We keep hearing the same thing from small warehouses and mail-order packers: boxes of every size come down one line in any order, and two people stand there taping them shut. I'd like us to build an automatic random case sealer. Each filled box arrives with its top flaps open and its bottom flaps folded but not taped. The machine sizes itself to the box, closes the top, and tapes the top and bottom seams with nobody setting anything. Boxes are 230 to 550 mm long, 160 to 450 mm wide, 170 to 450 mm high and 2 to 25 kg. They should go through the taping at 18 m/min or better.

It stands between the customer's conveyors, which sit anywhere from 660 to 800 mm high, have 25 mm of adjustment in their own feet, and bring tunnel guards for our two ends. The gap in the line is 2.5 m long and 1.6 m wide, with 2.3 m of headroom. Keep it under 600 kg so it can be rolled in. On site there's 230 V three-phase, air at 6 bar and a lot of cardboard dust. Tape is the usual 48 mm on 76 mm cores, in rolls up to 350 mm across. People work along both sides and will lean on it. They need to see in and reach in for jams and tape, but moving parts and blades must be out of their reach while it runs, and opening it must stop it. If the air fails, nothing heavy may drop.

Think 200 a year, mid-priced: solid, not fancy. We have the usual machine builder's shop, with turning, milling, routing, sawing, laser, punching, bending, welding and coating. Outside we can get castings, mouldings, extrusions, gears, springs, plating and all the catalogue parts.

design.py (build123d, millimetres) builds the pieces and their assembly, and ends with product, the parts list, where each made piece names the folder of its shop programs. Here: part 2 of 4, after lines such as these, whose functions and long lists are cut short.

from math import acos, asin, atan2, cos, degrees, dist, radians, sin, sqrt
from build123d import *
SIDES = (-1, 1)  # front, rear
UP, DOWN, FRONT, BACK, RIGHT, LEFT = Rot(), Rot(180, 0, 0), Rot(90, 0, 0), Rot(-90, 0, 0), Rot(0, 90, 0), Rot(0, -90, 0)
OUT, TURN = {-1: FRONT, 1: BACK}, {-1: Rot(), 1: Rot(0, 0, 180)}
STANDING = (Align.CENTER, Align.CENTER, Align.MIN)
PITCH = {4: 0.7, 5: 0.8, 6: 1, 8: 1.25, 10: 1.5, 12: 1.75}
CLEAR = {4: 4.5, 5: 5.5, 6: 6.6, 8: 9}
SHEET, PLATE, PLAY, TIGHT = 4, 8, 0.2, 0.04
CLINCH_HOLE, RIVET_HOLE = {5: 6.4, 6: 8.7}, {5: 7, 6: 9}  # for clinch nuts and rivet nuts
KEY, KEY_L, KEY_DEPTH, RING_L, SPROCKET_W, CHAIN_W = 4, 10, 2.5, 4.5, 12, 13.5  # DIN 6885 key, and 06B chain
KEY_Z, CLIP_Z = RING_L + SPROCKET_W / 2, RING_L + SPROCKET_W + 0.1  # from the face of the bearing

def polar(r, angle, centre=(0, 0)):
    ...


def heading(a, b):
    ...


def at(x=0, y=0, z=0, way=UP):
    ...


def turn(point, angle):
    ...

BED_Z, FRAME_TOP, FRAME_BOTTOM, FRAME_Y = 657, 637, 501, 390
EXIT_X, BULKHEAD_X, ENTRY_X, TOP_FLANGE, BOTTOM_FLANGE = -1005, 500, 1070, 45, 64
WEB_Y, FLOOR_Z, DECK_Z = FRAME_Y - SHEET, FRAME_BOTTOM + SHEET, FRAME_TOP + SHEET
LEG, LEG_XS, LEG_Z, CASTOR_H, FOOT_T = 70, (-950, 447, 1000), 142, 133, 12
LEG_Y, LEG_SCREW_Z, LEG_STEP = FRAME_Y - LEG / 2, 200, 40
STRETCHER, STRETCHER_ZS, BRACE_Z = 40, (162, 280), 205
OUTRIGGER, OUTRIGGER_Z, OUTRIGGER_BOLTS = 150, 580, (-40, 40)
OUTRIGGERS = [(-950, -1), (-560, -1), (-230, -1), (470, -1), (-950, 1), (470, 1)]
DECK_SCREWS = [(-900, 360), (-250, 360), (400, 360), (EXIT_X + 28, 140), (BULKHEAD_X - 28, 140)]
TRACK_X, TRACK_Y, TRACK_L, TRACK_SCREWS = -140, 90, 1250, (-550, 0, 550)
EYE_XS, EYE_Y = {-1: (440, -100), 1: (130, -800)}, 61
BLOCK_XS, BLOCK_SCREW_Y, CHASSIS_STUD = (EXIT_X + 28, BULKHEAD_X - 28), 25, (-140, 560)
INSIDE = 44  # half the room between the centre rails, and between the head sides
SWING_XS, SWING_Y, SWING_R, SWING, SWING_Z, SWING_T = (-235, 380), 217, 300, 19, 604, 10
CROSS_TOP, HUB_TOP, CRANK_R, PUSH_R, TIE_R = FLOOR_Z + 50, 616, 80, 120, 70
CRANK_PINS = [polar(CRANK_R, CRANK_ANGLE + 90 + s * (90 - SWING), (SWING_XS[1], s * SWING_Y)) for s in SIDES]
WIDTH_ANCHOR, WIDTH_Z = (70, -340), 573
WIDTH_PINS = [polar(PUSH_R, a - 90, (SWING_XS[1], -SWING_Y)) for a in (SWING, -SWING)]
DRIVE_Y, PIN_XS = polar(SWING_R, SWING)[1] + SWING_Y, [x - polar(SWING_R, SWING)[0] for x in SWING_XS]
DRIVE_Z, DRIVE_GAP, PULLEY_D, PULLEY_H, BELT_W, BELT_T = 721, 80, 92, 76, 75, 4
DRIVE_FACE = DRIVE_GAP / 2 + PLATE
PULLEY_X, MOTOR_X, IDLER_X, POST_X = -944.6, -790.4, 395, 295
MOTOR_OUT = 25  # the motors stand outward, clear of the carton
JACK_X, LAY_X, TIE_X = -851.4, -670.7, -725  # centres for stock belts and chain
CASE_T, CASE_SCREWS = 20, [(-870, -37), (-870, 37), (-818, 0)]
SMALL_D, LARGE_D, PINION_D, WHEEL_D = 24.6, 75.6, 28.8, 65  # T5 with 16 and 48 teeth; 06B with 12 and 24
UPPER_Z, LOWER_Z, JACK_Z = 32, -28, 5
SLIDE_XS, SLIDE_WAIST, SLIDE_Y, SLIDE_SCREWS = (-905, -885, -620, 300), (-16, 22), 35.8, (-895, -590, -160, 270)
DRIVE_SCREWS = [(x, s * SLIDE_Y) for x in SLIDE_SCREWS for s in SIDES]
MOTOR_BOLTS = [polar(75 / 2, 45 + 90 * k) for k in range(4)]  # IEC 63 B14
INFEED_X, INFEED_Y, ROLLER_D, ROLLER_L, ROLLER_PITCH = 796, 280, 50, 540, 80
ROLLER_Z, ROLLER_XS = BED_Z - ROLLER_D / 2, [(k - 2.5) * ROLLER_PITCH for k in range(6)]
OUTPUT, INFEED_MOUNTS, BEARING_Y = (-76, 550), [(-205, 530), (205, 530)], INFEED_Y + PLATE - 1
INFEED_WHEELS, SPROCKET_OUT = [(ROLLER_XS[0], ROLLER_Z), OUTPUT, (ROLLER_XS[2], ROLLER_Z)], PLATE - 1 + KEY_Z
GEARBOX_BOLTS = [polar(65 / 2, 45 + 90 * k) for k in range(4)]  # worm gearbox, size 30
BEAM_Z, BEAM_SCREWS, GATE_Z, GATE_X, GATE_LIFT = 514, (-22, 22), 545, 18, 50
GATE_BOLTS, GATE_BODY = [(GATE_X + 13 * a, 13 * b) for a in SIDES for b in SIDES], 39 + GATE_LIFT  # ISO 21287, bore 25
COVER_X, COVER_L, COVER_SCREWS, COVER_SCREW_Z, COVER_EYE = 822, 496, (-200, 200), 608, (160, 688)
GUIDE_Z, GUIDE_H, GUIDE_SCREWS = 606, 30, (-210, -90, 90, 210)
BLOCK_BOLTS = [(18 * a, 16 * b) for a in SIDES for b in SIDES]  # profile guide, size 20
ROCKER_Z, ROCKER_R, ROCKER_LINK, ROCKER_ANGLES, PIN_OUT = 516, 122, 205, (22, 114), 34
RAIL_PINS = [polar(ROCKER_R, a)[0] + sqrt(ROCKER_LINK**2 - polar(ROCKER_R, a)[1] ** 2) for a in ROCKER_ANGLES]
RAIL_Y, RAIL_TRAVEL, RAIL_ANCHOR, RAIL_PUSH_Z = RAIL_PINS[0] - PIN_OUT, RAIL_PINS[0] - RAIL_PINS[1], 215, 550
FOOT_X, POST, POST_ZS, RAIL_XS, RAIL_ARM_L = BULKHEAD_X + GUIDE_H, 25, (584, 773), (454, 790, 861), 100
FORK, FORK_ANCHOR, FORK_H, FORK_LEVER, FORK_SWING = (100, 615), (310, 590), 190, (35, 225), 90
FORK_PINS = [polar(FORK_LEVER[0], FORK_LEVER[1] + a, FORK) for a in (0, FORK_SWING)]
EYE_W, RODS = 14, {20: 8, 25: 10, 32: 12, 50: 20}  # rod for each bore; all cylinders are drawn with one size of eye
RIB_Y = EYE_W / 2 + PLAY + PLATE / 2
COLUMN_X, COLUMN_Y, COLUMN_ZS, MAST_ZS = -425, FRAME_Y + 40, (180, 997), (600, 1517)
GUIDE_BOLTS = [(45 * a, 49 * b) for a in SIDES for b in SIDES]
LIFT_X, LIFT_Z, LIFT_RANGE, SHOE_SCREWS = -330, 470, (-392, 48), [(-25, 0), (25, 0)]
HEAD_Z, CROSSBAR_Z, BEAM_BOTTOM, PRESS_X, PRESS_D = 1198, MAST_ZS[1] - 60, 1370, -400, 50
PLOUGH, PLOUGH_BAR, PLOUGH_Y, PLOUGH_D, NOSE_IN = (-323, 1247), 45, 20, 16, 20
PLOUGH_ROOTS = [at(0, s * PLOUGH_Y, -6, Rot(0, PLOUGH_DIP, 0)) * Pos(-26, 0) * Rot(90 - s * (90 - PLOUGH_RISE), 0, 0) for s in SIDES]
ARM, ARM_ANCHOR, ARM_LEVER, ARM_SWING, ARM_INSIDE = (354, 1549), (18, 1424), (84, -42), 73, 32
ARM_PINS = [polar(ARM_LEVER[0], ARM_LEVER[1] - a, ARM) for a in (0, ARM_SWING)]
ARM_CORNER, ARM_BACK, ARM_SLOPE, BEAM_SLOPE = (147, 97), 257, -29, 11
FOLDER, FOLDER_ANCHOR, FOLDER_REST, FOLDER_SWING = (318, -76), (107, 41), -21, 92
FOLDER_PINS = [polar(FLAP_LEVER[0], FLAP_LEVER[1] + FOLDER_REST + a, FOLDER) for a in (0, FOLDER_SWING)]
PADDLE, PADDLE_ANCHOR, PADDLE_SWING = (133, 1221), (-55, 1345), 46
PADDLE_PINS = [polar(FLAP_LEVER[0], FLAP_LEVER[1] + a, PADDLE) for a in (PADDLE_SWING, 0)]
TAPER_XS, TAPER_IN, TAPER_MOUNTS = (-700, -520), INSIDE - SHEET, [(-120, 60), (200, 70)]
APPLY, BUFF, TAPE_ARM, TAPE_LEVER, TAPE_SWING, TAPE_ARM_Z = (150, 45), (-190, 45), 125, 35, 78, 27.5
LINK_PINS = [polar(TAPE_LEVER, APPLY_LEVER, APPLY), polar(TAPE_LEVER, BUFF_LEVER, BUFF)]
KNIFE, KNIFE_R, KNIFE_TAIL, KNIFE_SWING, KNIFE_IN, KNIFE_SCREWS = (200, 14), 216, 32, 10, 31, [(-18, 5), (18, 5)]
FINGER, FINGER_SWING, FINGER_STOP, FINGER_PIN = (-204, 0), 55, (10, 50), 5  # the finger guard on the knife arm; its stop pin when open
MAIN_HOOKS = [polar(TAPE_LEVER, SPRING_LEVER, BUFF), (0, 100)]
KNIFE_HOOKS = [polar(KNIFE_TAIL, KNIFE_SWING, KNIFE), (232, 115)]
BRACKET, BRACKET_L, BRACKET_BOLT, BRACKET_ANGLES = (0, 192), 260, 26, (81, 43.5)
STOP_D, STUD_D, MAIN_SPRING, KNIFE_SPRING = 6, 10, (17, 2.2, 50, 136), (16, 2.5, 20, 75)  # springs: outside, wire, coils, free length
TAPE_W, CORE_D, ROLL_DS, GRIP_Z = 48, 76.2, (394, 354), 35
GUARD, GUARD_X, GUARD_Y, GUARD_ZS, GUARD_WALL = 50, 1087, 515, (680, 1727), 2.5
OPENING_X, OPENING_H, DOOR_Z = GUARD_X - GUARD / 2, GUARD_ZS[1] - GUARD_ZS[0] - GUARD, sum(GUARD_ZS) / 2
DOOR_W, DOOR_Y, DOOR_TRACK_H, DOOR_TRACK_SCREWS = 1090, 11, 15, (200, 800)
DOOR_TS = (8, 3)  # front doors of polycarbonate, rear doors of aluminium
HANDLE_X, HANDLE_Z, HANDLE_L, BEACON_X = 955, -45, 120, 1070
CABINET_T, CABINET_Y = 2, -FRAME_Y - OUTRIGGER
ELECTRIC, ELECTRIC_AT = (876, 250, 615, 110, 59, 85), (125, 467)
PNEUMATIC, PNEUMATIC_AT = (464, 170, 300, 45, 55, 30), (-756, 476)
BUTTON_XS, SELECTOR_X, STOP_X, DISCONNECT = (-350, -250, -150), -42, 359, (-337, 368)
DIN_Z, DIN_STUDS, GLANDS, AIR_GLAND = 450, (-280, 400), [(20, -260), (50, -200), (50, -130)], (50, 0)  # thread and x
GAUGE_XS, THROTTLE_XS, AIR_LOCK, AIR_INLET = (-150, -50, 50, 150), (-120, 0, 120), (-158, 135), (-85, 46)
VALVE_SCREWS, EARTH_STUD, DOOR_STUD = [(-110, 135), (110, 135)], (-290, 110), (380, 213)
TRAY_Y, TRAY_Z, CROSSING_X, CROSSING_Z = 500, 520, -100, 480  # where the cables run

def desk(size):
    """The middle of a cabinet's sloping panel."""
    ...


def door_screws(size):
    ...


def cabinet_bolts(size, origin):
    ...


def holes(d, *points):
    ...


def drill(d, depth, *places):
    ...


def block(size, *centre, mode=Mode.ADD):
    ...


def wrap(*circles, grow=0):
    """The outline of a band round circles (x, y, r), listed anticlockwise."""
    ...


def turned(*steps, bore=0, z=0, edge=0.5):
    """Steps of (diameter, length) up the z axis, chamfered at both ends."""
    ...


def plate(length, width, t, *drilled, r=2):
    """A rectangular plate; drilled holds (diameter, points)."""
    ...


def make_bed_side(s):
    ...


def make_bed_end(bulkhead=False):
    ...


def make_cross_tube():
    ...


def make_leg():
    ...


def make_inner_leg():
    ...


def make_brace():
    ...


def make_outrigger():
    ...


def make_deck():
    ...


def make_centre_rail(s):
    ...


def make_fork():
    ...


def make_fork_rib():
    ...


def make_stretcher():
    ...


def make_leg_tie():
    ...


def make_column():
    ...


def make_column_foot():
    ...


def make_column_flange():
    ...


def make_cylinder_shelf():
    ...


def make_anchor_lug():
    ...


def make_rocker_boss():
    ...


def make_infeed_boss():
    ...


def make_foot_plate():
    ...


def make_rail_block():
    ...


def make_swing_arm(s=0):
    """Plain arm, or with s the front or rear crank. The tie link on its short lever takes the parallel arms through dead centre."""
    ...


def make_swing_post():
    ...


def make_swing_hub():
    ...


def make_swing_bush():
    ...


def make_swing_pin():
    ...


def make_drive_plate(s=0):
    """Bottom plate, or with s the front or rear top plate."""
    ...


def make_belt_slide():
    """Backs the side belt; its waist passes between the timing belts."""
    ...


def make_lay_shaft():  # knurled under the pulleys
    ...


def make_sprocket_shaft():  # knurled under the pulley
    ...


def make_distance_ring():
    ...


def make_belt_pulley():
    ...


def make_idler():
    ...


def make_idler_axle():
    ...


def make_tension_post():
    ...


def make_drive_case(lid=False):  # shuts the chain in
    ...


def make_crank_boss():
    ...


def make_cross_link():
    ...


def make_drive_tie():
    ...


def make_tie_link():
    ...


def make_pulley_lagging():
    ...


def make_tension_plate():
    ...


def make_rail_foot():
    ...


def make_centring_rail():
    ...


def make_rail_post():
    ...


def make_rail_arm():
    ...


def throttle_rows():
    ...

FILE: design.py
# ---- Bought parts

def make_screw(standard, d, length):
    rim, high = {"ISO4762": (1.5 * d + 1, d), "ISO7380": ({4: 7.6, 5: 9.5}.get(d, 1.75 * d), 0.55 * d), "ISO10642": (2.24 * d, 0)}[standard]
    head = {"ISO4762": [(d / 2, 0), (rim / 2, 0), (rim / 2, high)], "ISO10642": [(d / 2, -0.62 * d), (rim / 2, 0)],
            "ISO7380": [(d / 2, 0), (rim / 2, 0), (rim / 2, 0.15 * high), (0.42 * rim, 0.6 * high), (0.22 * rim, high)]}[standard]
    with BuildPart() as part:
        with BuildSketch(Plane.XZ):
            Polygon((0, -length), (d / 2, -length), *head, (0, high), align=None)
        revolve(axis=Axis.Z)
        with BuildSketch(Plane.XY.offset(high)):
            RegularPolygon(0.36 * d, 6)
        extrude(amount=-0.35 * d, mode=Mode.SUBTRACT)
    return part.part


def make_shoulder_screw(d, m, length, thread):  # ordered to length
    with BuildPart() as part:
        add(turned((m, thread), (d - 0.05, length), (1.6 * d, 0.4 * d), z=-thread, edge=0.4))
        with BuildSketch(Plane.XY.offset(length + 0.4 * d)):
            RegularPolygon(0.3 * d, 6)
        extrude(amount=-0.3 * d, mode=Mode.SUBTRACT)
    return part.part


def make_bolt(d, flats, high, length):
    with BuildPart() as part:
        with BuildSketch():
            RegularPolygon(flats / 2, 6, major_radius=False)
        extrude(amount=high)
        add(turned((d, length), z=-length, edge=0))
    return part.part


def make_pin(outside):
    """Clevis pin with a groove for a DIN 6799 8 clip."""
    return turned((9.93, 3), (8, 1.05), (9.93, 2 * outside + PLAY), (16, 3), z=-outside - PLAY - 4.05)


def make_nut(d, flats, high):
    with BuildPart() as part:
        with BuildSketch():
            RegularPolygon(flats / 2, 6, major_radius=False)
            holes(d, (0, 0))
        extrude(amount=high)
    return part.part


def make_clip(groove, d, t):
    with BuildPart() as part:
        with BuildSketch():
            Circle(d / 2)
            holes(groove, (0, 0))
            Rectangle(d, 0.85 * groove, align=(Align.MAX, Align.CENTER), mode=Mode.SUBTRACT)
        extrude(amount=t)
    return part.part


def ring(d, bore, high):
    return turned((d, high), bore=bore, z=-high / 2, edge=0)


def make_band(t, width, *wheels):  # belts, chains and their wheels are drawn without teeth or links
    with BuildPart() as part:
        with BuildSketch():
            add(wrap(*wheels, grow=t))
            add(wrap(*wheels), mode=Mode.SUBTRACT)
        extrude(amount=width / 2, both=True)
    return part.part


def make_barrel(d, rod, anchor, pins):
    """Round cylinder along x from its rear eye; its rod eye travels between the two pins."""
    shut, out = sorted(dist(anchor, p) for p in pins)
    with BuildPart() as part:
        Cylinder(11, EYE_W)
        block((16, 16, EYE_W), 10, 0, 0)
        add(RIGHT * turned((d, 18), (d - 2, shut - 88), (d, 18), z=16))
        drill(10, EYE_W, at(z=EYE_W / 2))
        drill(d - 5, out - shut + 12, at(26, way=LEFT))
        drill(rod + 0.1, shut, at(30, way=LEFT))
    return part.part


def make_rod(d, rod, anchor, pins):
    shut = min(dist(anchor, p) for p in pins)
    with BuildPart() as part:
        Cylinder(11, EYE_W)
        add(LEFT * turned((13, 22), (rod, shut - 68), (d - 5.2, 12), z=8, edge=0))
        drill(10, EYE_W, at(z=EYE_W / 2))
    return part.part


def make_upright_cylinder(side, length, stroke, rod, bolts, m, face):
    """Square cylinder standing on z = 0, tapped in one end face."""
    with BuildPart() as part:
        with BuildSketch():
            RectangleRounded(side, side, 5)
        extrude(amount=length)
        drill(side / 2, stroke + 15, at(z=20, way=DOWN))
        drill(rod + 0.1, length - 25, at(z=length))
        drill(m, 16, *[Pos(*p) * face for p in bolts])
    return part.part


def make_upright_rod(side, rod, length, m):
    with BuildPart() as part:
        add(turned((side / 2 - PLAY, 15), (rod, length - 15), z=-length, edge=0))
        drill(m, 16, UP)
    return part.part


def make_motor():
    with BuildPart() as part:
        add(turned((60, 2.5), (90, 10), (76, 8), (104, 107), (130, 50), z=-2.5, edge=0))
        with Locations((0, 0, 175)):
            Cone(65, 52, 15, align=STANDING)
        with BuildSketch(Plane.XY.offset(22)):
            with PolarLocations(54, 24):
                Rectangle(10, 4)
        extrude(amount=103)
        block((60, 40, 60), 0, -68, 80)
        drill(11.1, 45, at(z=-2.5, way=DOWN))
        drill(5, 10, *[at(*p, 0, DOWN) for p in MOTOR_BOLTS])
    return part.part


def make_motor_shaft():
    with BuildPart() as part:
        add(turned((11, 65), z=-23))
        block((4, 4, 14), 5, 0, -15)
    return part.part


def make_key():
    with BuildPart() as part:
        with BuildSketch(Plane.YZ.offset(6 - KEY_DEPTH)):
            with Locations((0, KEY_Z)):
                SlotOverall(KEY_L, KEY, rotation=90)
        extrude(amount=KEY)
    return part.part


def make_wheel(d, bore, width, key, screw=0):
    """Sprocket or pulley with a keyway."""
    reach = bore / 2 + 0.45 * key
    with BuildPart() as part:
        add(ring(d, bore, width))
        block((reach, key, width), reach / 2, 0, 0, mode=Mode.SUBTRACT)
        if screw:
            drill(screw, d / 2, at(d / 2, way=RIGHT))
    return part.part


def make_output_shaft():
    with BuildPart() as part:
        add(turned((14, 50), (18, SPROCKET_OUT - SPROCKET_W / 2), (14, SPROCKET_W - PLAY), z=-50))
        block((5, 5, KEY_L), 6.5, 0, SPROCKET_OUT)
        drill(5, 14, at(z=SPROCKET_OUT + SPROCKET_W / 2))
    return part.part


def make_gearmotor():
    with BuildPart() as part:
        block((90, 80, 63), -10, 0, -31.5)
        with Locations(at(-30, -40, -32, FRONT)):
            add(turned((58, 22), (90, 12), (112, 113), (120, 65), edge=3))
        drill(14.1, 50, UP)
        drill(6, 12, *[Pos(*p) for p in GEARBOX_BOLTS])
    return part.part


def make_castor():  # drawn braked, with wheel and swivel fixed
    with BuildPart() as part:
        add(turned((72, 14), (12, 20), z=CASTOR_H - 14, edge=1))
        with BuildSketch(Plane.XZ):
            Polygon((-34, CASTOR_H - 14), (26, 40), (52, 44), (58, 62), (34, CASTOR_H - 14), align=None)
        extrude(amount=22, both=True)
        with BuildSketch(Plane.XZ):
            Polygon((-20, 108), (-32, 112), (-92, 56), (-88, 52), (-72, 64), (-24, 64), (-24, 70), (-64, 70), align=None)
        extrude(amount=22, both=True)
        block((200, 37, 110), 75, 0, 55, mode=Mode.SUBTRACT)
        add(at(40, 0, 52, FRONT) * turned((12, 50), z=-25))
    return part.part


def make_roller_track():  # its wheels turn, but are drawn in one with the channel
    with BuildPart() as part:
        Box(TRACK_L, 24, 12, align=STANDING)
        block((TRACK_L, 20, 12), 0, 0, 8, mode=Mode.SUBTRACT)
        with Locations(at(z=BED_Z - DECK_Z - 6.5)), GridLocations(50, 0, TRACK_L // 50 - 1, 1):
            Cylinder(6.5, 21, rotation=(90, 0, 0))
        drill(CLEAR[5], 2, *[at(x, 0, 2) for x in TRACK_SCREWS])
    return part.part


def make_guide_rail():
    with BuildPart() as part:
        Box(20, 640, 18, align=STANDING)
        for s in SIDES:
            block((4, 640, 4), s * 10, 0, 10, mode=Mode.SUBTRACT)
        drill(6, 18, *[at(0, y, 18) for y in GUIDE_SCREWS])
        drill(9.5, 8, *[at(0, y, 18) for y in GUIDE_SCREWS])
    return part.part


def make_guide_block():
    with BuildPart() as part:
        block((44, 77.5, GUIDE_H - 4), 0, 0, GUIDE_H / 2 + 2)
        block((20.1, 77.5, 36.1), 0, 0, 0, mode=Mode.SUBTRACT)
        for s in SIDES:
            block((3.9, 77.5, 3.9), s * 10, 0, 10)
        drill(5, 6, *[at(z, y, GUIDE_H) for y, z in BLOCK_BOLTS])
    return part.part

def make_ball_knob():
    with BuildPart() as part:
        with Locations((0, 0, 18)):
            Sphere(20)
        split(bisect_by=Plane.XY)
        add(turned((8, 12), z=-12, edge=0))
    return part.part


def make_tape_roll(d):
    with BuildPart() as part:
        add(ring(d, CORE_D, TAPE_W))
        for k in range(1, 4):
            with Locations(*[(0, 0, s * TAPE_W / 2) for s in SIDES]):
                add(ring(d - 80 * k + 3, d - 80 * k - 3, 2), mode=Mode.SUBTRACT)
    return part.part


def make_handle():
    with BuildPart() as part:
        with BuildLine(Plane.YZ):
            FilletPolyline((-HANDLE_L / 2, 0), (-HANDLE_L / 2, 30), (HANDLE_L / 2, 30), (HANDLE_L / 2, 0), radius=14)
        with BuildSketch():
            with Locations((0, -HANDLE_L / 2)):
                Circle(6)
        sweep()
        drill(5, 12, *[at(0, s * HANDLE_L / 2, 0, DOWN) for s in SIDES])
    return part.part


def make_hinge_socket():  # cabinet hinges
    with BuildPart() as part:
        Cylinder(5, 30, align=STANDING)
        block((25, 3, 30), -12.5, 3.5, 15)
        drill(5.1, 20, DOWN)
    return part.part


def make_hinge_pin():
    with BuildPart() as part:
        add(turned((10, 30), (5, 15), z=-30))
        block((3, 25, 30), -3.5, 12.5, -15)
        block((4, 6, 10), 0, -6, -5)
        block((4, 3.5, 10), 0, -7.25, 5)  # stops the door square to the cabinet
    return part.part


def make_switch_knob(size, neck):
    with BuildPart() as part:
        add(turned((neck, 14), (0.7 * size, 18), z=-14))
        add(Pos(0, 0, 3) * plate(size, size, 6, r=5))
        block((0.8 * size, 0.2 * size, 14), 0, 0, 25)
    return part.part


def make_switch_body(size, d):
    with BuildPart() as part:
        Box(*size, align=STANDING)
        drill(d, 16, DOWN)
    return part.part


def make_stop_station():  # at the rear
    with BuildPart() as part:
        add(Pos(0, 0, 3) * plate(60, 110, 6, (CLEAR[8], [(0, z) for z in OUTRIGGER_BOLTS])))
        block((60, 60, 50), 0, 0, 25)
        add(turned((24, 16), (40, 14), z=50, edge=3))
    return part.part


def make_din_rail():
    with BuildPart() as part:
        with BuildSketch(Plane.YZ):  # EN 60715, 35 x 7.5
            Polygon((-17.5, 7.5), (-17.5, 6.5), (-13.5, 6.5), (-13.5, 0), (13.5, 0), (13.5, 6.5), (17.5, 6.5), (17.5, 7.5),
                    (12.5, 7.5), (12.5, 1), (-12.5, 1), (-12.5, 7.5), align=None)
        extrude(amount=(DIN_STUDS[1] - DIN_STUDS[0]) / 2 + 12, both=True)
        drill(CLEAR[5], 1, *[at(s * (DIN_STUDS[1] - DIN_STUDS[0]) / 2, 0, 1) for s in SIDES])
    return part.part


def make_module(width, depth):
    with BuildPart() as part:
        block((width, 90, depth), 0, 0, 7.5 + depth / 2)
        with BuildSketch(Plane.YZ):  # two sprung hooks behind the rail's flanges
            for s in SIDES:
                Polygon(*[(s * y, z) for y, z in ((17.5, 8), (17.5, 6.5), (17, 6.5), (18, 3), (19, 3), (19, 8))], align=None)
        extrude(amount=width / 2, both=True)
        for s in SIDES:
            for y in (16.5, 20):
                block((width, 2, 12), 0, s * y, 13.5, mode=Mode.SUBTRACT)
    return part.part


def make_valve_block():
    with BuildPart() as part:
        Box(250, 60, 22, align=STANDING)
        with Locations((0, 0, 22)), GridLocations(24, 0, 10, 1):
            Box(18, 56, 32, align=STANDING)
        drill(5, 12, *[at(x, 0, 0, DOWN) for x, _ in VALVE_SCREWS])
    return part.part


def make_air_unit():
    """Filter regulator with gauge and bowl, and a lockable valve, on a bulkhead nipple along -x."""
    with BuildPart() as part:
        add(RIGHT * turned((16, 12), (30, 12), (18, 140), z=-12))
        block((48, 48, 52), 68, 0, 0)
        block((36, 36, 40), 127, 0, 0)
        with Locations((68, 0, 0)):
            add(turned((10, 18), (36, 88), (20, 52), (26, 18), (34, 39), z=-132, edge=2))
            add(FRONT * turned((40, 16), z=24, edge=2))
        add(Pos(127, 0, 0) * turned((12, 16), (26, 12), z=20, edge=2))
        add(Pos(156, 0, 0) * turned((16, 62), z=-52, edge=2))
    return part.part


# ---- The parts list

pieces, copies, bodies = {}, {}, {"frame": []}
PAINTED = {"material": "mild steel S235", "finish": "#c9cdd1 paint"}
PAINTED_HEAD = {"material": "mild steel S235", "finish": "#b8352b paint"}
CABINET = {"material": "steel DC01", "finish": "#dcdfe2 paint"}
ZINC = {"material": "mild steel S235", "finish": "zinc steel"}
TURNED = {"material": "free-cutting steel 11SMnPb30", "finish": "zinc steel"}
ALUMINIUM = {"material": "aluminium 6061-T6", "finish": "aluminium"}
BRONZE = {"material": "phosphor bronze", "finish": "bronze"}
ACETAL = {"material": "acetal (POM)", "finish": "white plastic"}
RUBBER = {"material": "rubber NR", "finish": "black rubber"}
STAINLESS = {"material": "stainless steel 304", "finish": "stainless steel"}
POST_STEEL = {**PAINTED, "material": "structural steel S355"}
PIN_STEEL = {**ZINC, "material": "structural steel S355"}
TOOL_STEEL = {"material": "tool steel O1", "finish": "blackened steel"}
SPRING_WIRE = {**STAINLESS, "material": "stainless spring steel 301"}
PAINTED_GUARD = {**PAINTED, "finish": "orange paint"}
FELT = {"material": "felt", "finish": "grey felt"}
POLYETHYLENE = {"material": "HDPE", "finish": "dark grey plastic"}
CLEAR_DOOR = {"material": "PC", "finish": "clear"}  # the works are seen through the front doors
PAINTED_DOOR = {**CABINET, "material": "aluminium 5052-H32"}


def thread(d, pitch, a, b, male=True):
    a, b = [(0, 0, p) if isinstance(p, (int, float)) else p for p in (a, b)]
    return {"male": male, "d": d, "pitch": pitch, "from": a, "to": b}


def bought(name, finish="steel", material="steel", *threads, **more):
    return {"bought": name, "finish": finish, "material": material, **({"threads": threads} if threads else {}), **more}


def use(name, shape, spec, places, body="frame"):
    """Lists a piece; its copies are shared evenly among the bodies named."""
    pieces[name] = spec if "bought" in spec else {"folder": name.lower().replace(" ", "_"), **spec}
    placed = [place * shape for place in places]
    copies[name] = [(f"{name}-{k + 1}", place, placed[k].bounding_box(optimal=False)) for k, place in enumerate(places)]
    owners = [body] if isinstance(body, str) else body
    for k, (copy, _, _) in enumerate(copies[name]):
        bodies.setdefault(owners[k * len(owners) // len(places)], []).append(copy)
    return placed


def screws(name, size, places, body="frame"):  # those on the drives, the infeed and the heads go in with thread locker
    standard, (d, length) = size.split()[0], map(int, size.split()[1][1:].split("x"))
    return use(name, make_screw(standard, d, length), {"bought": size}, places, body)


def shoulder_screws(name, length, places, body, d=10, m=8, tip=8):
    spec = bought(f"shoulder screw {d} x {length:g}, M{m} with locking patch", "blackened steel", "steel", thread(m, PITCH[m], 0, -tip))
    return use(name, make_shoulder_screw(d, m, length, tip), spec, places, body)


def nuts(name, d, pitch, flats, places, body="frame"):
    return use(name, make_nut(d, flats, 5), bought(f"panel nut M{d} x {pitch}", "steel", "steel", thread(d, pitch, 0, 5, False)), places, body)


def rivet_nuts(name, m, places):  # drawn without the bulge that setting raises behind the wall
    length = 3 * m - 3
    spec = bought(f"flush rivet nut M{m}", "zinc steel", "steel", thread(m, PITCH[m], 0, -length, False))
    return use(name, turned((RIVET_HOLE[m], length), bore=m, z=-length, edge=0), spec, places)


def each(frames, *places):
    return [frame * place for frame in frames for place in places]


def named(prefixes, *names):
    return [f"{prefix} {name}" for prefix in prefixes for name in names]


def join(kind, name, *others):
    """Joins each copy of a piece to the copies of the others that it touches."""
    return [[a, b, kind] for a, _, one in copies[name] for other in others for b, _, two in copies[other]
            if all(lo < hi + 0.3 for lo, hi in zip([*one.min, *two.min], [*two.max, *one.max]))]


def put(*names, way=(0, 0, 1), travel=60, then=(), share=(0, 1)):
    """Steps of assembly. Out of its place a copy would go along `way` in its own frame, and `then` on in the
    product's frame; share (i, n) takes the i-th of n equal lots of the copies."""
    steps = {}
    for name in names:
        lot = len(copies[name]) // share[1]
        for copy, place, _ in copies[name][share[0] * lot:(share[0] + 1) * lot]:
            side = tuple(round(v, 4) + 0.0 for v in (place * Pos(*way)).position - place.position)
            steps.setdefault((name, side), []).append(copy)
    return [{"put": lot, "path": [[travel * v for v in side], *then]} for (_, side), lot in steps.items()]


def unit(*names, **how):
    """The parts of a bought unit go in together."""
    step = put(names[0], **how)[0]
    return [{**step, "put": [copy for name in names for lot in put(name, **how) for copy in lot["put"]]}]


def wound(*names, **how):
    return [{"put": step["put"], "in_place": "wound"} for step in put(*names, **how)]


def group(name, way, travel, *steps, then=()):
    return [{"group": name, "steps": [step for lot in steps for step in lot]}, {"put": [f"@{name}"], "path": [[travel * v for v in way], *then]}]


def axis(place, way=(0, 0, 1)):
    return {"at": place.position, "axis": (place * Pos(*way)).position - place.position}


def hinge(name, on, place, *limits, **more):
    return {"name": name, "type": "hinge", "on": on, "moves": name, **axis(place), **({"range": limits} if limits else {}), **more}


def slide(name, on, place, way, *limits, **more):
    return {"name": name, "type": "slide", "on": on, "moves": name, **axis(place, way), "range": limits, **more}


def cable(d, finish, *corners):
    """A cable along straight runs; a corner is a point on the frame, or (body, point)."""
    corners = [("frame", Vector(c)) if len([*c]) == 3 else (c[0], Vector(c[1])) for c in corners]
    runs = [(a, b) for a, b in zip(corners, corners[1:]) if (b[1] - a[1]).length > 1]
    through = []
    for k, ((first, a), (second, b)) in enumerate(runs):
        way, r = (b - a).normalized(), min(20, (b - a).length / 3)
        through += [[first, a + way * r * (k > 0), way], [second, b - way * r * (k < len(runs) - 1), way]]
    return {"d": d, "finish": finish, "through": through}


def ends(frame, a, b):
    """The places of two eyes in a frame, with x from the first to the second."""
    return [frame * turn(p, heading(a, b)) for p in (a, b)]


if __name__ == "__main__":
    X, Y, Z, MINUS_X, MINUS_Y, MINUS_Z = (1, 0, 0), (0, 1, 0), (0, 0, 1), (-1, 0, 0), (0, -1, 0), (0, 0, -1)
    FR, TB, BOTH = ("front", "rear"), ("top", "bottom"), (UP, DOWN)
    ACROSS = Rot(90, 90, 0)  # x along y, y up, z along x
    legs = [at(x, s * LEG_Y, 0, TURN[s]) for x in LEG_XS for s in SIDES]
    feet = [Pos(x, s * (LEG_Y - 1)) for x in LEG_XS for s in SIDES]
    outriggers = [at(x, s * (FRAME_Y + OUTRIGGER / 2), OUTRIGGER_Z, TURN[s]) for x, s in OUTRIGGERS]
    columns = [Pos(COLUMN_X, s * COLUMN_Y) for s in SIDES]
    column_bolts = each(columns, *[Pos(*p, COLUMN_ZS[1] + 18) for p in GUIDE_BOLTS])
    shoe_bolts = each(columns, *[at(*p, MAST_ZS[0] - PLATE - 12, DOWN) for p in SHOE_SCREWS])
    lifts = [Pos(LIFT_X, s * COLUMN_Y) for s in SIDES]
    swings = [at(x, s * SWING_Y, 0, Rot(0, 0, -s * SWING)) for x in SWING_XS for s in SIDES]
    swing_bodies = named(FR, "swing") + named(FR, "crank")
    tie_pins = [swing * at(0, s * TIE_R, SWING_Z, DOWN) for swing, s in zip(swings, SIDES * 2)]
    drives, drive_bodies = [Pos(0, s * DRIVE_Y, DRIVE_Z) for s in SIDES], named(FR, "drive")
    faces = each(drives, *[way * at(z=DRIVE_FACE) for way in BOTH])
    motors = [drive * at(MOTOR_X, s * MOTOR_OUT, DRIVE_FACE, TURN[s]) for drive, s in zip(drives, SIDES)]
    shaft_seats = each(drives, *[Pos(x, 0) * way * at(z=DRIVE_GAP / 2 + 1) for way in BOTH for x in (PULLEY_X, JACK_X, LAY_X)])
    idler_seats = each(drives, *[Pos(IDLER_X, 0) * way * at(z=PULLEY_H / 2 - 6) for way in BOTH])
    infeeds = [at(INFEED_X, way=TURN[s]) for s in SIDES]
    infeed_faces = each(infeeds, at(0, -INFEED_Y, 0, FRONT))
    rollers, roller_bodies = [at(INFEED_X + x, 0, ROLLER_Z, FRONT) for x in ROLLER_XS], [f"roller {k + 1}" for k in range(6)]
    roller_seats = each(rollers, *[way * at(z=INFEED_Y + 1) for way in BOTH])
    roller_ends = [[roller * BOTH[(k // 3 + n) % 2] * at(z=BEARING_Y) for k, roller in enumerate(rollers)] for n in range(2)]
    drive_ends = each(drives, *[at(x, 0, 1 - DRIVE_FACE, DOWN) for x in (JACK_X, PULLEY_X)])
    keyed, keyed_bodies = drive_ends + roller_ends[0], named(FR, "jack shaft", "belt") + roller_bodies
    outputs, output_bodies = each(infeed_faces, Pos(*OUTPUT)), ["fast output", "slow output"]
    covers = [at(COVER_X, way=TURN[s]) for s in SIDES]
    rails, rail_bodies = [Pos(FOOT_X, s * RAIL_Y) for s in SIDES], named(FR, "rail")
    link_plane, rocker_plane = [at(FOOT_X + k * (PLATE + PLAY) + PLATE / 2, 0, ROCKER_Z, ACROSS) for k in (1, 2)]
    rail_links = [ends(link_plane, (s * RAIL_PINS[0], 0), polar(s * ROCKER_R, ROCKER_ANGLES[0])) for s in SIDES]
    cross_link = ends(at(z=SWING_Z - PLAY - PLATE / 2), *CRANK_PINS)
    arm = FRONT * Pos(*ARM)
    arm_back = arm * turn(ARM_CORNER, ARM_SLOPE)
    fork, paddle, folder = FRONT * Pos(*FORK), FRONT * turn(PADDLE, PADDLE_SWING), arm * turn(FOLDER, FOLDER_REST)
    ploughs = each([at(PLOUGH[0], 0, PLOUGH[1])], *PLOUGH_ROOTS)
    presses = [at(PRESS_X, s * (INSIDE + SHEET), HEAD_Z + PRESS_D / 2, OUT[s]) for s in SIDES]
    tapers, carriers = [at(TAPER_XS[0], 0, HEAD_Z, FRONT), at(TAPER_XS[1], 0, BED_Z, BACK)], ["head", "frame"]
    tape_rollers = each(tapers, *[Pos(u, w - TAPE_ARM) for u, w in (APPLY, BUFF)])
    knives = each(tapers, turn(KNIFE, KNIFE_SWING))
    blades, finger_pivots = each(knives, at(-KNIFE_R, way=LEFT)), each(knives, Pos(*FINGER))
    fingers, finger_bodies = each(finger_pivots, Rot(0, 0, FINGER_SWING)), named(TB, "finger guard")
    tape_links = [ends(taper * at(z=TAPE_ARM_Z + SHEET + PLAY), *LINK_PINS) for taper in tapers]
    brackets = [taper * turn(BRACKET, a) * at(z=-TAPER_IN) for taper, a in zip(tapers, BRACKET_ANGLES)]
    drums = each(brackets, Pos(BRACKET_L, 0, PLATE))
    springs = {name: [[eye * Pos(x, 0) for eye, x in zip(ends(taper, *hooks), (STOP_D / 2, -STUD_D / 2))] for taper in tapers]
               for name, hooks in (("Main spring", MAIN_HOOKS), ("Knife spring", KNIFE_HOOKS))}
    guards = [at(0, s * GUARD_Y, DOOR_Z, TURN[s]) for s in SIDES]
    door_tracks = each(guards, *[way * at(z=-OPENING_H / 2) for way in BOTH])
    doors = [guard * TURN[s] * at(0, t / 2 - DOOR_Y, -1, FRONT) for guard, t in zip(guards, DOOR_TS) for s in SIDES]
    door_faces = [door * (at(z=DOOR_TS[k // 2]) if k % 2 == 0 else Rot(0, 180, 0) * Pos(-2 * HANDLE_X, 0)) * Pos(HANDLE_X, HANDLE_Z) for k, door in enumerate(doors)]
    handle_bolts = [face * at(0, s * HANDLE_L / 2, -DOOR_TS[k // 2], DOWN) for k, face in enumerate(door_faces) for s in SIDES]
    door_bodies = named(FR, "outer door", "inner door")
    posts = each(guards, *[TURN[s] * Pos(GUARD_X, 0) for s in SIDES])
    beacon = at(BEACON_X, -GUARD_Y, GUARD_ZS[1] + GUARD / 2)
    electric, pneumatic = [Pos(x, CABINET_Y - CABINET_T / 2, z) for x, z in (ELECTRIC_AT, PNEUMATIC_AT)]
    cabinets = [(electric, ELECTRIC, ELECTRIC_AT), (pneumatic, PNEUMATIC, PNEUMATIC_AT)]
    fronts = [place * at(0, -size[1] - CABINET_T / 2, 0, FRONT) for place, size, _ in cabinets]
    hinges = [place * Pos(size[0] / 2 + CABINET_T + 5, -size[1] - 1.5 * CABINET_T - 5, k * (size[2] - size[4])) for place, size, _ in cabinets for k in (0.2, 0.8)]
    door_bolts = [front * Pos(*p, CABINET_T) for front, (_, size, _) in zip(fronts, cabinets) for p in door_screws(size)]
    lids, bolt_bodies = ["electrical door", "pneumatic door"], [f"door screw {k + 1}" for k in range(len(door_bolts))]
    studs = [electric * at(x, -CABINET_T / 2, z, FRONT) for x, z in (*[(x, DIN_Z) for x in DIN_STUDS], EARTH_STUD)]
    studs += [fronts[0] * at(*DOOR_STUD, 0, DOWN), at(CHASSIS_STUD[0], -FRAME_Y, CHASSIS_STUD[1], FRONT)]
    stud_bodies = ["frame", "frame", "frame", lids[0], "frame"]
    wall_bolts = [place * at(x, -CABINET_T / 2 - SHEET, z, FRONT) for place, size, origin in cabinets for x, z in cabinet_bolts(size, origin)]
    wall_bolts += [outriggers[-1] * at(0, -OUTRIGGER / 2 - 6, z, FRONT) for z in OUTRIGGER_BOLTS]
    switches = [electric * desk(ELECTRIC) * Pos(x, 0) for x in (*BUTTON_XS, SELECTOR_X, STOP_X)]
    din = electric * at(sum(DIN_STUDS) / 2, -CABINET_T / 2, DIN_Z, FRONT)
    glands = [at(origin[0] + x, CABINET_Y, TRAY_Z, BACK) for origin, lot in ((ELECTRIC_AT, GLANDS), (PNEUMATIC_AT, [AIR_GLAND])) for _, x in lot]
    gauges = [pneumatic * desk(PNEUMATIC) * Pos(x, -12) for x in GAUGE_XS]
    throttles = [pneumatic * row * Pos(x, 0) for row in throttle_rows() for x in THROTTLE_XS]
    regulators = [pneumatic * at(x, -PNEUMATIC[1] / 2, CABINET_T / 2) for x in GAUGE_XS]
    disconnect, air_lock = fronts[0] * Pos(*DISCONNECT, CABINET_T), fronts[1] * Pos(*AIR_LOCK, CABINET_T)
    air_unit = pneumatic * Pos(PNEUMATIC[0] / 2 + CABINET_T, *AIR_INLET)
    behind = at(z=-CABINET_T, way=DOWN)
    deck_bolts = [at(x, s * y, FRAME_TOP) for s in SIDES for x, y in DECK_SCREWS]
    block_bolts = [at(x, s * BLOCK_SCREW_Y, FRAME_TOP) for x in BLOCK_XS for s in SIDES]
    cover_bolts = each(covers, *[at(x, -FRAME_Y, COVER_SCREW_Z, FRONT) for x in COVER_SCREWS])
    track_bolts = [at(TRACK_X + x, s * TRACK_Y, DECK_Z) for s in SIDES for x in TRACK_SCREWS]
    guide_bolts = [at(BULKHEAD_X, y, GUIDE_Z, RIGHT) for y in GUIDE_SCREWS]

    foot_bolts = each(rails, *[at(PLATE, y, GUIDE_Z + z, RIGHT) for y, z in BLOCK_BOLTS])
    guard_bolts = [at(x, s * GUARD_Y, OUTRIGGER_Z + OUTRIGGER / 2, DOWN) for x, s in OUTRIGGERS]
    door_track_bolts = [Pos(s * x, 0) * track for s in SIDES for x in DOOR_TRACK_SCREWS for track in door_tracks]

    # Pinned cylinders: outside diameter, bore, plane, rear eye, rod eye as drawn and at the other end of its stroke
    cylinders = {"width": (55, 50, at(z=WIDTH_Z), WIDTH_ANCHOR, WIDTH_PINS), "fork": (28, 25, FRONT, FORK_ANCHOR, FORK_PINS),
                 "arm": (38, 32, FRONT, ARM_ANCHOR, ARM_PINS), "folder": (28, 25, arm, FOLDER_ANCHOR, FOLDER_PINS),
                 "paddle": (22, 20, FRONT, PADDLE_ANCHOR, PADDLE_PINS),
                 "rail": (28, 25, at(BULKHEAD_X + GUIDE_H / 2, 0, RAIL_PUSH_Z, ACROSS), (RAIL_ANCHOR, 0), [(-y, 0) for y in RAIL_PINS])}
    eyes = {key: ends(plane, anchor, pins[0]) for key, (_, _, plane, anchor, pins) in cylinders.items()}
    strokes = {key: dist(anchor, pins[1]) - dist(anchor, pins[0]) for key, (_, _, _, anchor, pins) in cylinders.items()}

    def cylinder(key, end, body=None):
        d, bore, _, anchor, pins = cylinders[key]
        brake = ", rod brake" * (key == "arm")  # holds the arm up when the air is off
        spec = bought(f"air cylinder {bore} x {abs(strokes[key]):.0f} with eyes, reed switches{brake}", *[("aluminium", "aluminium"), ("chrome", "steel")][end])
        name = f"{key} {('cylinder', 'rod')[end]}"
        return use(name.capitalize(), (make_barrel, make_rod)[end](d, RODS[bore], anchor, pins), spec, [eyes[key][end]], body or name)

    def beside(inside, *places):
        return each(places, *[at(z=s * (inside + EYE_W / 2 + PLAY) / 2) for s in SIDES])

    def clevis_pin(outside):
        return make_pin(outside), bought(f"clevis pin 10 x {2 * outside} with clip groove", "zinc steel")

    LIFT = "air cylinder ISO 15552 40 x 440 with rod brake, reed switch"
    GATE = "compact air cylinder ISO 21287 25 x 50"
    MOTOR = "three-phase motor IEC 63 B14, 230 V 130 W, 1380 rpm"
    SLOW, FAST = [f"worm gearmotor size 30, 230 V 130 W, {rpm} rpm" for rpm in (92, 138)]
    GUIDE, CASTOR, BEACON = "profile guide size 20 x 640 with two blocks", "braked swivel castor 100, 200 kg, M12 stem with locking patch", "red beacon lamp 24 V 3 W"
    BEARING = {"bought": "BEARING 6901"}
    GEARBOX_THREADS = [thread(6, 1, (*p, 0), (*p, -12), False) for p in GEARBOX_BOLTS]
    OUTPUT_THREAD = thread(5, 0.8, SPROCKET_OUT + SPROCKET_W / 2 - PLAY, SPROCKET_OUT + SPROCKET_W / 2 - 14, False)
    GATE_SQUARE = [(x - GATE_X, y) for x, y in GATE_BOLTS]
    outer_ring, inner_ring = turned((24, 6), bore=16.4, edge=0.3), turned((15.8, 6), bore=12, edge=0)
    pins = [(fork, INSIDE + SHEET), (eyes["fork"][0], INSIDE + SHEET), (arm, INSIDE + SHEET), (eyes["arm"][0], INSIDE + SHEET),
            (paddle, NOSE_IN + SHEET), (eyes["paddle"][0], NOSE_IN + SHEET), *[(p, ARM_INSIDE + SHEET) for p in (eyes["arm"][1], eyes["folder"][0], folder)]]
    pin_bodies = ["frame"] * 2 + ["head"] * 4 + ["rear arm"] * 3
    washer, stud = (turned((12, 1.6), bore=6.4, edge=0), {"bought": "ISO7089 M6"}), (turned((5, 12), edge=0), {"bought": "STUD M5x12"})
    lock_nut, pinion = (make_nut(8, 13, 9.2), {"bought": "ISO7040 M8"}), (make_wheel(PINION_D, 12, SPROCKET_W, KEY), bought("sprocket 06B, 12 teeth, bore 12 H7 with keyway"))
    finger_pin = turned((FINGER_PIN, 75), z=-37.5, edge=0.3), bought("hardened dowel pin ISO 8734 5 x 75", "steel", "bearing steel 100Cr6")
    rib = at(z=-RIB_Y)
    rib_face = at(z=PLATE / 2 - RIB_Y)

    assembly = Compound(children=[
        *use("Front side", make_bed_side(-1), PAINTED, [Pos()]),  # Front side
        *use("Rear side", make_bed_side(1), PAINTED, [Pos()]),  # Rear side
        *use("Bed end", make_bed_end(), PAINTED, [at(EXIT_X), at(ENTRY_X, way=TURN[1])]),  # Bed end
        *use("Bulkhead", make_bed_end(True), PAINTED, [at(BULKHEAD_X, way=TURN[1])]),  # Bulkhead
        *use("Cross tube", make_cross_tube(), PAINTED, [at(x, 0, (FLOOR_Z + CROSS_TOP) / 2) for x in SWING_XS]),  # Cross tube
        *use("Leg", make_leg(), PAINTED, legs),  # Leg
        *use("Stretcher", make_stretcher(), PAINTED,
             [at(sum(LEG_XS[:2]) / 2, s * (FRAME_Y - STRETCHER / 2), STRETCHER_ZS[k]) for s, k in ((-1, 0), (1, 0), (1, 1))]),  # Stretcher
        *use("Leg tie", make_leg_tie(), PAINTED, [at(x, 0, STRETCHER_ZS[1]) for x in LEG_XS[1:]]),  # Leg tie
        *use("Brace", make_brace(), PAINTED,
             [at(LEG_XS[1] + (LEG + FRAME_BOTTOM - BRACE_Z) / 2, s * LEG_Y, (FRAME_BOTTOM + BRACE_Z) / 2, Rot(0, -45, 0)) for s in SIDES]),  # Brace
        *use("Outrigger", make_outrigger(), PAINTED, outriggers),  # Outrigger
        *use("Column", make_column(), PAINTED, each(columns, at(z=sum(COLUMN_ZS) / 2))),  # Column
        *use("Column foot", make_column_foot(), PAINTED, each(columns, at(32.5, 0, COLUMN_ZS[0] - 20))),  # Column foot
        *use("Column flange", make_column_flange(), PAINTED, each(columns, at(z=COLUMN_ZS[1]))),  # Column flange
        *use("Cylinder shelf", make_cylinder_shelf(), PAINTED, each(lifts, at(z=LIFT_Z - PLATE / 2))),  # Cylinder shelf
        *use("Swing post", make_swing_post(), POST_STEEL, each(swings, at(z=FLOOR_Z))),  # Swing post
        *use("Anchor lug", make_anchor_lug(), PAINTED, [at(WIDTH_ANCHOR[0], -WEB_Y, WIDTH_Z - EYE_W / 2 - PLAY)]),  # Anchor lug
        *use("Rocker boss", make_rocker_boss(), PAINTED, [at(BULKHEAD_X, 0, ROCKER_Z, RIGHT)]),  # Rocker boss
        *use("Infeed boss", make_infeed_boss(), PAINTED, each(infeeds, *[at(x, -WEB_Y, z, BACK) for x, z in INFEED_MOUNTS])),  # Infeed boss
        *rivet_nuts("Frame nut", 6, deck_bolts + block_bolts),  # Frame nut
        *rivet_nuts("Cover nut", 6, cover_bolts),  # Cover nut
        *rivet_nuts("Guide nut", 5, guide_bolts),  # Guide nut
        *use("Inner leg", make_inner_leg(), PAINTED, each(legs, Pos(0, 1))),  # Inner leg
        *use("Foot plate", make_foot_plate(), PAINTED, each(feet, at(z=CASTOR_H + FOOT_T / 2))),  # Foot plate
        *use("Castor", make_castor(), bought(CASTOR, "zinc steel", "steel", thread(12, 1.75, CASTOR_H, CASTOR_H + 20)), feet),  # Castor
        *use("Castor wheel", turned((104, 36), bore=12.1, z=-18, edge=4), bought(CASTOR, "dark grey rubber", "PA6"), each(feet, at(40, 0, 52, FRONT))),  # Castor wheel
        *screws("Leg screw", "ISO4762 M8x12", each(legs, *[at(0, LEG / 2, LEG_SCREW_Z + k * LEG_STEP, BACK) for k in range(2)])),  # Leg screw

        *use("Swing arm", make_swing_arm(), ZINC, [swing * at(z=SWING_Z + SWING_T / 2, way=way) for swing, way in zip(swings, (DOWN, UP))], swing_bodies[:2]),  # Swing arm
        *use("Front crank", make_swing_arm(-1), ZINC, [swings[2] * at(z=SWING_Z + SWING_T / 2)], "front crank"),  # Front crank
        *use("Rear crank", make_swing_arm(1), ZINC, [swings[3] * at(z=SWING_Z + SWING_T / 2)], "rear crank"),  # Rear crank
        *use("Swing hub", make_swing_hub(), ZINC, each(swings, at(z=CROSS_TOP + 4)), swing_bodies),  # Swing hub
        *use("Swing bush", make_swing_bush(), BRONZE, each(swings, at(z=CROSS_TOP)), swing_bodies),  # Swing bush
        *use("Swing pin", make_swing_pin(), PIN_STEEL, each(swings, at(-SWING_R, 0, SWING_Z)), swing_bodies),  # Swing pin
        *use("Crank boss", make_crank_boss(), ZINC, [at(*WIDTH_PINS[0], SWING_Z, DOWN)], "front crank"),  # Crank boss
        *use("Cross link", make_cross_link(), ZINC, cross_link[:1], "cross link"),  # Cross link
        *shoulder_screws("Cross link screw", PLATE + 2 * PLAY, [at(*p, SWING_Z, DOWN) for p in CRANK_PINS], swing_bodies[2:]),  # Cross link screw
        *use("Tie link", make_tie_link(), ZINC, [Pos(pin.position) * at(z=-2 - PLAY - PLATE / 2) for pin in tie_pins[:2]], named(FR, "tie link")),  # Tie link
        *use("Tie link washer", turned((20, 2), bore=10.5, edge=0), {"bought": "ISO7089 M10"}, tie_pins, swing_bodies),  # Tie link washer
        *shoulder_screws("Tie link screw", PLATE + 2 + 4 * PLAY, tie_pins, swing_bodies),  # Tie link screw
        *use("Post clip", make_clip(12, 23, 1.3), {"bought": "DIN6799 12"}, [at(x, s * SWING_Y, HUB_TOP + PLAY) for x in SWING_XS for s in SIDES]),  # Post clip
        *cylinder("width", 0),  # Width cylinder
        *cylinder("width", 1),  # Width rod
        *shoulder_screws("Width screw", EYE_W + 2 * PLAY, [eye * way * at(z=-EYE_W / 2 - PLAY) for eye, way in zip(eyes["width"], BOTH)], ["frame", "front crank"]),  # Width screw

        *use("Front centre rail", make_centre_rail(-1), PAINTED, [Pos()]),  # Front centre rail
        *use("Rear centre rail", make_centre_rail(1), PAINTED, [Pos()]),  # Rear centre rail
        *use("Rail block", make_rail_block(), PAINTED, [at(x, 0, FRAME_TOP + PLATE / 2) for x in BLOCK_XS]),  # Rail block
        *screws("Rail block screw", "ISO7380 M6x20", each(block_bolts, at(z=PLATE))),  # Rail block screw
        *use("Fork", make_fork(), ZINC, [fork * at(-16, way=LEFT)], "fork"),  # Fork
        *use("Fork rib", make_fork_rib(), ZINC, [fork * rib], "fork"),  # Fork rib
        *cylinder("fork", 0),  # Fork cylinder
        *cylinder("fork", 1),  # Fork rod
        *use("Deck", make_deck(), STAINLESS, [at(z=DECK_Z - SHEET / 2, way=way) for way in (DOWN, UP)]),  # Deck
        *screws("Deck screw", "ISO7380 M6x16", each(deck_bolts, at(z=SHEET))),  # Deck screw
        *rivet_nuts("Track nut", 5, track_bolts),  # Track nut
        *use("Roller track", make_roller_track(), bought("miniature roller track 24 x 16 x 1250", "zinc steel"), [at(TRACK_X, s * TRACK_Y, DECK_Z) for s in SIDES]),  # Roller track
        *screws("Track screw", "ISO7380 M5x12", each(track_bolts, at(z=2))),  # Track screw
        *use("Photocell", turned((12, SHEET), (16, 4), (12, 22), z=-SHEET), bought("diffuse photocell M12 with lock nut, 24 V", "black plastic", "brass", thread(12, 1, 0, -SHEET)),
             [at(x, s * EYE_Y, BED_Z - SHEET, DOWN) for s in SIDES for x in EYE_XS[s]] + each(covers, at(COVER_EYE[0], -INFEED_Y - PLATE - 5.5, COVER_EYE[1], FRONT))),

        *use("Drive top plate", make_drive_plate(-1), ALUMINIUM, [drives[0] * at(z=DRIVE_FACE - PLATE / 2)], drive_bodies[0]),  # Drive top plate
        *use("Rear drive top plate", make_drive_plate(1), ALUMINIUM, [drives[1] * at(z=DRIVE_FACE - PLATE / 2)], drive_bodies[1]),  # Rear drive top plate
        *use("Drive bottom plate", make_drive_plate(), ALUMINIUM, each(drives, at(z=PLATE / 2 - DRIVE_FACE)), drive_bodies),  # Drive bottom plate
        *use("Belt slide", make_belt_slide(), ACETAL, each(drives, *[at(0, s * SLIDE_Y, 0, FRONT) for s in SIDES]), drive_bodies),  # Belt slide
        *use("Drive tie", make_drive_tie(), TURNED, each(drives, at(TIE_X)), drive_bodies),  # Drive tie
        *screws("Drive tie screw", "ISO10642 M6x20", each(faces, at(TIE_X)), drive_bodies),  # Drive tie screw
        *screws("Drive screw", "ISO10642 M6x25", each(faces, *[Pos(*p) for p in DRIVE_SCREWS]), drive_bodies),  # Drive screw
        *use("Belt motor", make_motor(), bought(MOTOR, "#3f5f8a paint", "aluminium", *[thread(5, 0.8, (*p, 0), (*p, 10), False) for p in MOTOR_BOLTS], grams=4000), motors, drive_bodies),  # Belt motor
        *use("Motor shaft", make_motor_shaft(), bought(MOTOR), motors, named(FR, "motor")),  # Motor shaft
        *screws("Motor screw", "ISO10642 M5x16", each(motors, *[at(*p, -PLATE, DOWN) for p in MOTOR_BOLTS]), drive_bodies),  # Motor screw
        *use("Motor pulley", make_wheel(SMALL_D, 11, 14, KEY, 4), bought("timing pulley 10 T5, 16 teeth, bore 11 with keyway", "aluminium", "aluminium", thread(4, 0.7, (7.3, 0, 0), (SMALL_D / 2, 0, 0), False)),
             each(motors, at(z=UPPER_Z - DRIVE_FACE)), named(FR, "motor")),  # Motor pulley
        *use("Pulley screw", turned((4, 5), z=-5), {"bought": "ISO4026 M4x5"}, each(motors, at(12, 0, UPPER_Z - DRIVE_FACE, RIGHT)), named(FR, "motor")),  # Pulley screw
        *use("Lay shaft", make_lay_shaft(), TURNED, each(drives, at(LAY_X)), named(FR, "lay shaft")),  # Lay shaft
        *use("Sprocket shaft", make_sprocket_shaft(), TURNED, drive_ends, keyed_bodies[:4]),  # Sprocket shaft
        *use("Large pulley", ring(LARGE_D, 15, 14), bought("timing pulley 10 T5, 48 teeth, bore 15 H7", "aluminium", "aluminium"), each(drives, at(LAY_X, 0, UPPER_Z)), named(FR, "lay shaft")),  # Large pulley
        *use("Jack pulley", ring(LARGE_D, 15, 20), bought("timing pulley 16 T5, 48 teeth, bore 15 H7", "aluminium", "aluminium"), each(drives, at(JACK_X, 0, LOWER_Z)), named(FR, "jack shaft")),  # Jack pulley
        *use("Small pulley", ring(SMALL_D, 15, 20), bought("timing pulley 16 T5, 16 teeth, bore 15 H7", "aluminium", "aluminium"), each(drives, at(LAY_X, 0, LOWER_Z)), named(FR, "lay shaft")),  # Small pulley
        *use("Upper timing belt", make_band(2, 10, (MOTOR_X, -MOTOR_OUT, SMALL_D / 2), (LAY_X, 0, LARGE_D / 2)), bought("timing belt 10 T5 410", "black rubber", "rubber"),
             [drive * at(z=UPPER_Z, way=way) for drive, way in zip(drives, BOTH)], drive_bodies),  # Upper timing belt
        *use("Lower timing belt", make_band(2, 16, (JACK_X, 0, LARGE_D / 2), (LAY_X, 0, SMALL_D / 2)), bought("timing belt 16 T5 525", "black rubber", "rubber"), each(drives, at(z=LOWER_Z)), drive_bodies),  # Lower timing belt
        *use("Small sprocket", *pinion, each(drive_ends[::2], at(z=KEY_Z)), named(FR, "jack shaft")),  # Small sprocket
        *use("Large sprocket", make_wheel(WHEEL_D, 12, SPROCKET_W, KEY), bought("sprocket 06B, 24 teeth, bore 12 H7 with keyway"), each(drive_ends[1::2], at(z=KEY_Z)), named(FR, "belt")),  # Large sprocket
        *use("Distance ring", make_distance_ring(), TURNED, each(keyed, at(z=RING_L / 2)), keyed_bodies),  # Distance ring

        *use("Key", make_key(), bought("parallel key DIN 6885 A 4 x 4 x 10"), keyed, keyed_bodies),  # Key
        *use("Sprocket clip", make_clip(9, 18.5, 1.1), {"bought": "DIN6799 9"}, each(keyed, at(z=CLIP_Z)), keyed_bodies),  # Sprocket clip
        *use("Drive chain", make_band(8, CHAIN_W, (PULLEY_X, 0, WHEEL_D / 2), (JACK_X, 0, PINION_D / 2)), bought("roller chain 06B, pitch 9.525, 362 mm long", "blackened steel"),
             each(drives, at(z=1 - DRIVE_FACE - KEY_Z)), drive_bodies),  # Drive chain
        *use("Drive case", make_drive_case(), POLYETHYLENE, faces[1::2], drive_bodies),  # Drive case
        *use("Drive case lid", make_drive_case(True), ZINC, each(faces[1::2], at(z=CASE_T)), drive_bodies),  # Drive case lid
        *screws("Drive case screw", "ISO7380 M5x30", each(faces[1::2], *[Pos(*p, CASE_T + 2) for p in CASE_SCREWS]), drive_bodies),  # Drive case screw
        *use("Shaft bearing outer", outer_ring, BEARING, shaft_seats, drive_bodies),  # Shaft bearing outer
        *use("Shaft bearing inner", inner_ring, BEARING, shaft_seats, named(FR, *("belt", "jack shaft", "lay shaft") * 2)),  # Shaft bearing inner
        *use("Belt pulley", make_belt_pulley(), ALUMINIUM, each(drives, at(PULLEY_X)), named(FR, "belt")),  # Belt pulley
        *use("Pulley lagging", make_pulley_lagging(), RUBBER, each(drives, at(PULLEY_X)), named(FR, "belt")),  # Pulley lagging
        *use("Idler", make_idler(), ALUMINIUM, each(drives, at(IDLER_X)), named(FR, "idler")),  # Idler
        *use("Idler axle", make_idler_axle(), TURNED, each(drives, at(IDLER_X)), drive_bodies),  # Idler axle
        *use("Idler bearing outer", outer_ring, BEARING, idler_seats, named(FR, "idler")),  # Idler bearing outer
        *use("Idler bearing inner", inner_ring, BEARING, idler_seats, drive_bodies),  # Idler bearing inner
        *use("Tension plate", make_tension_plate(), ZINC, each(faces, at(IDLER_X - 20, 0, 3)), drive_bodies),  # Tension plate
        *use("Idler screw", make_bolt(6, 10, 4, 25), {"bought": "ISO4017 M6x25"}, each(faces, at(IDLER_X, 0, 6)), drive_bodies),  # Idler screw
        *use("Tension post", make_tension_post(), TURNED, each(faces, at(POST_X)), drive_bodies),  # Tension post
        *use("Jack screw", turned((5, 40), z=-40), {"bought": "ISO4026 M5x40"}, each(faces, at(IDLER_X - 115, 0, JACK_Z, LEFT)), drive_bodies),  # Jack screw
        *use("Jack nut", make_nut(5, 8, 2.5), {"bought": "ISO4035 M5"}, each(faces, at(POST_X + 9, 0, JACK_Z, RIGHT)), drive_bodies),  # Jack nut
        *use("Side belt", make_band(BELT_T, BELT_W, (PULLEY_X, 0, PULLEY_D / 2), (IDLER_X, 0, PULLEY_D / 2)), bought("rough-top belt 75 x 2970", "black rubber", "rubber"), drives, drive_bodies),  # Side belt
        *use("Drive clip", make_clip(12, 23, 1.3), {"bought": "DIN6799 12"}, [at(x, s * DRIVE_Y, DRIVE_Z + DRIVE_FACE + PLAY) for x in PIN_XS for s in SIDES], swing_bodies),  # Drive clip

        *use("Guide rail", make_guide_rail(), bought(GUIDE), [at(BULKHEAD_X, 0, GUIDE_Z, RIGHT)]),  # Guide rail
        *use("Guide block", make_guide_block(), bought(GUIDE, "steel", "steel", *[thread(5, 0.8, (z, y, GUIDE_H), (z, y, GUIDE_H - 6), False) for y, z in BLOCK_BOLTS]),
             each(rails, at(-GUIDE_H, 0, GUIDE_Z, RIGHT)), rail_bodies),  # Guide block
        *screws("Guide screw", "ISO4762 M5x20", each(guide_bolts, at(z=10))),  # Guide screw
        *use("Rail foot", make_rail_foot(), ZINC, [rail * at(PLATE / 2, way=TURN[-s] * ACROSS) for rail, s in zip(rails, SIDES)], rail_bodies),  # Rail foot
        *use("Rail post", make_rail_post(), ZINC, each(rails, at(PLATE + POST / 2, 0, sum(POST_ZS) / 2)), rail_bodies),  # Rail post
        *use("Rail arm", make_rail_arm(), ZINC, each(rails, at(PLATE + POST + RAIL_ARM_L / 2, 0, POST_ZS[1] - POST / 2)), rail_bodies),  # Rail arm
        *use("Centring rail", make_centring_rail(), ZINC, [at(0, s * (RAIL_Y - (POST + PLATE) / 2), POST_ZS[1] - 20, way) for s, way in zip(SIDES, (DOWN, UP))], rail_bodies),  # Centring rail
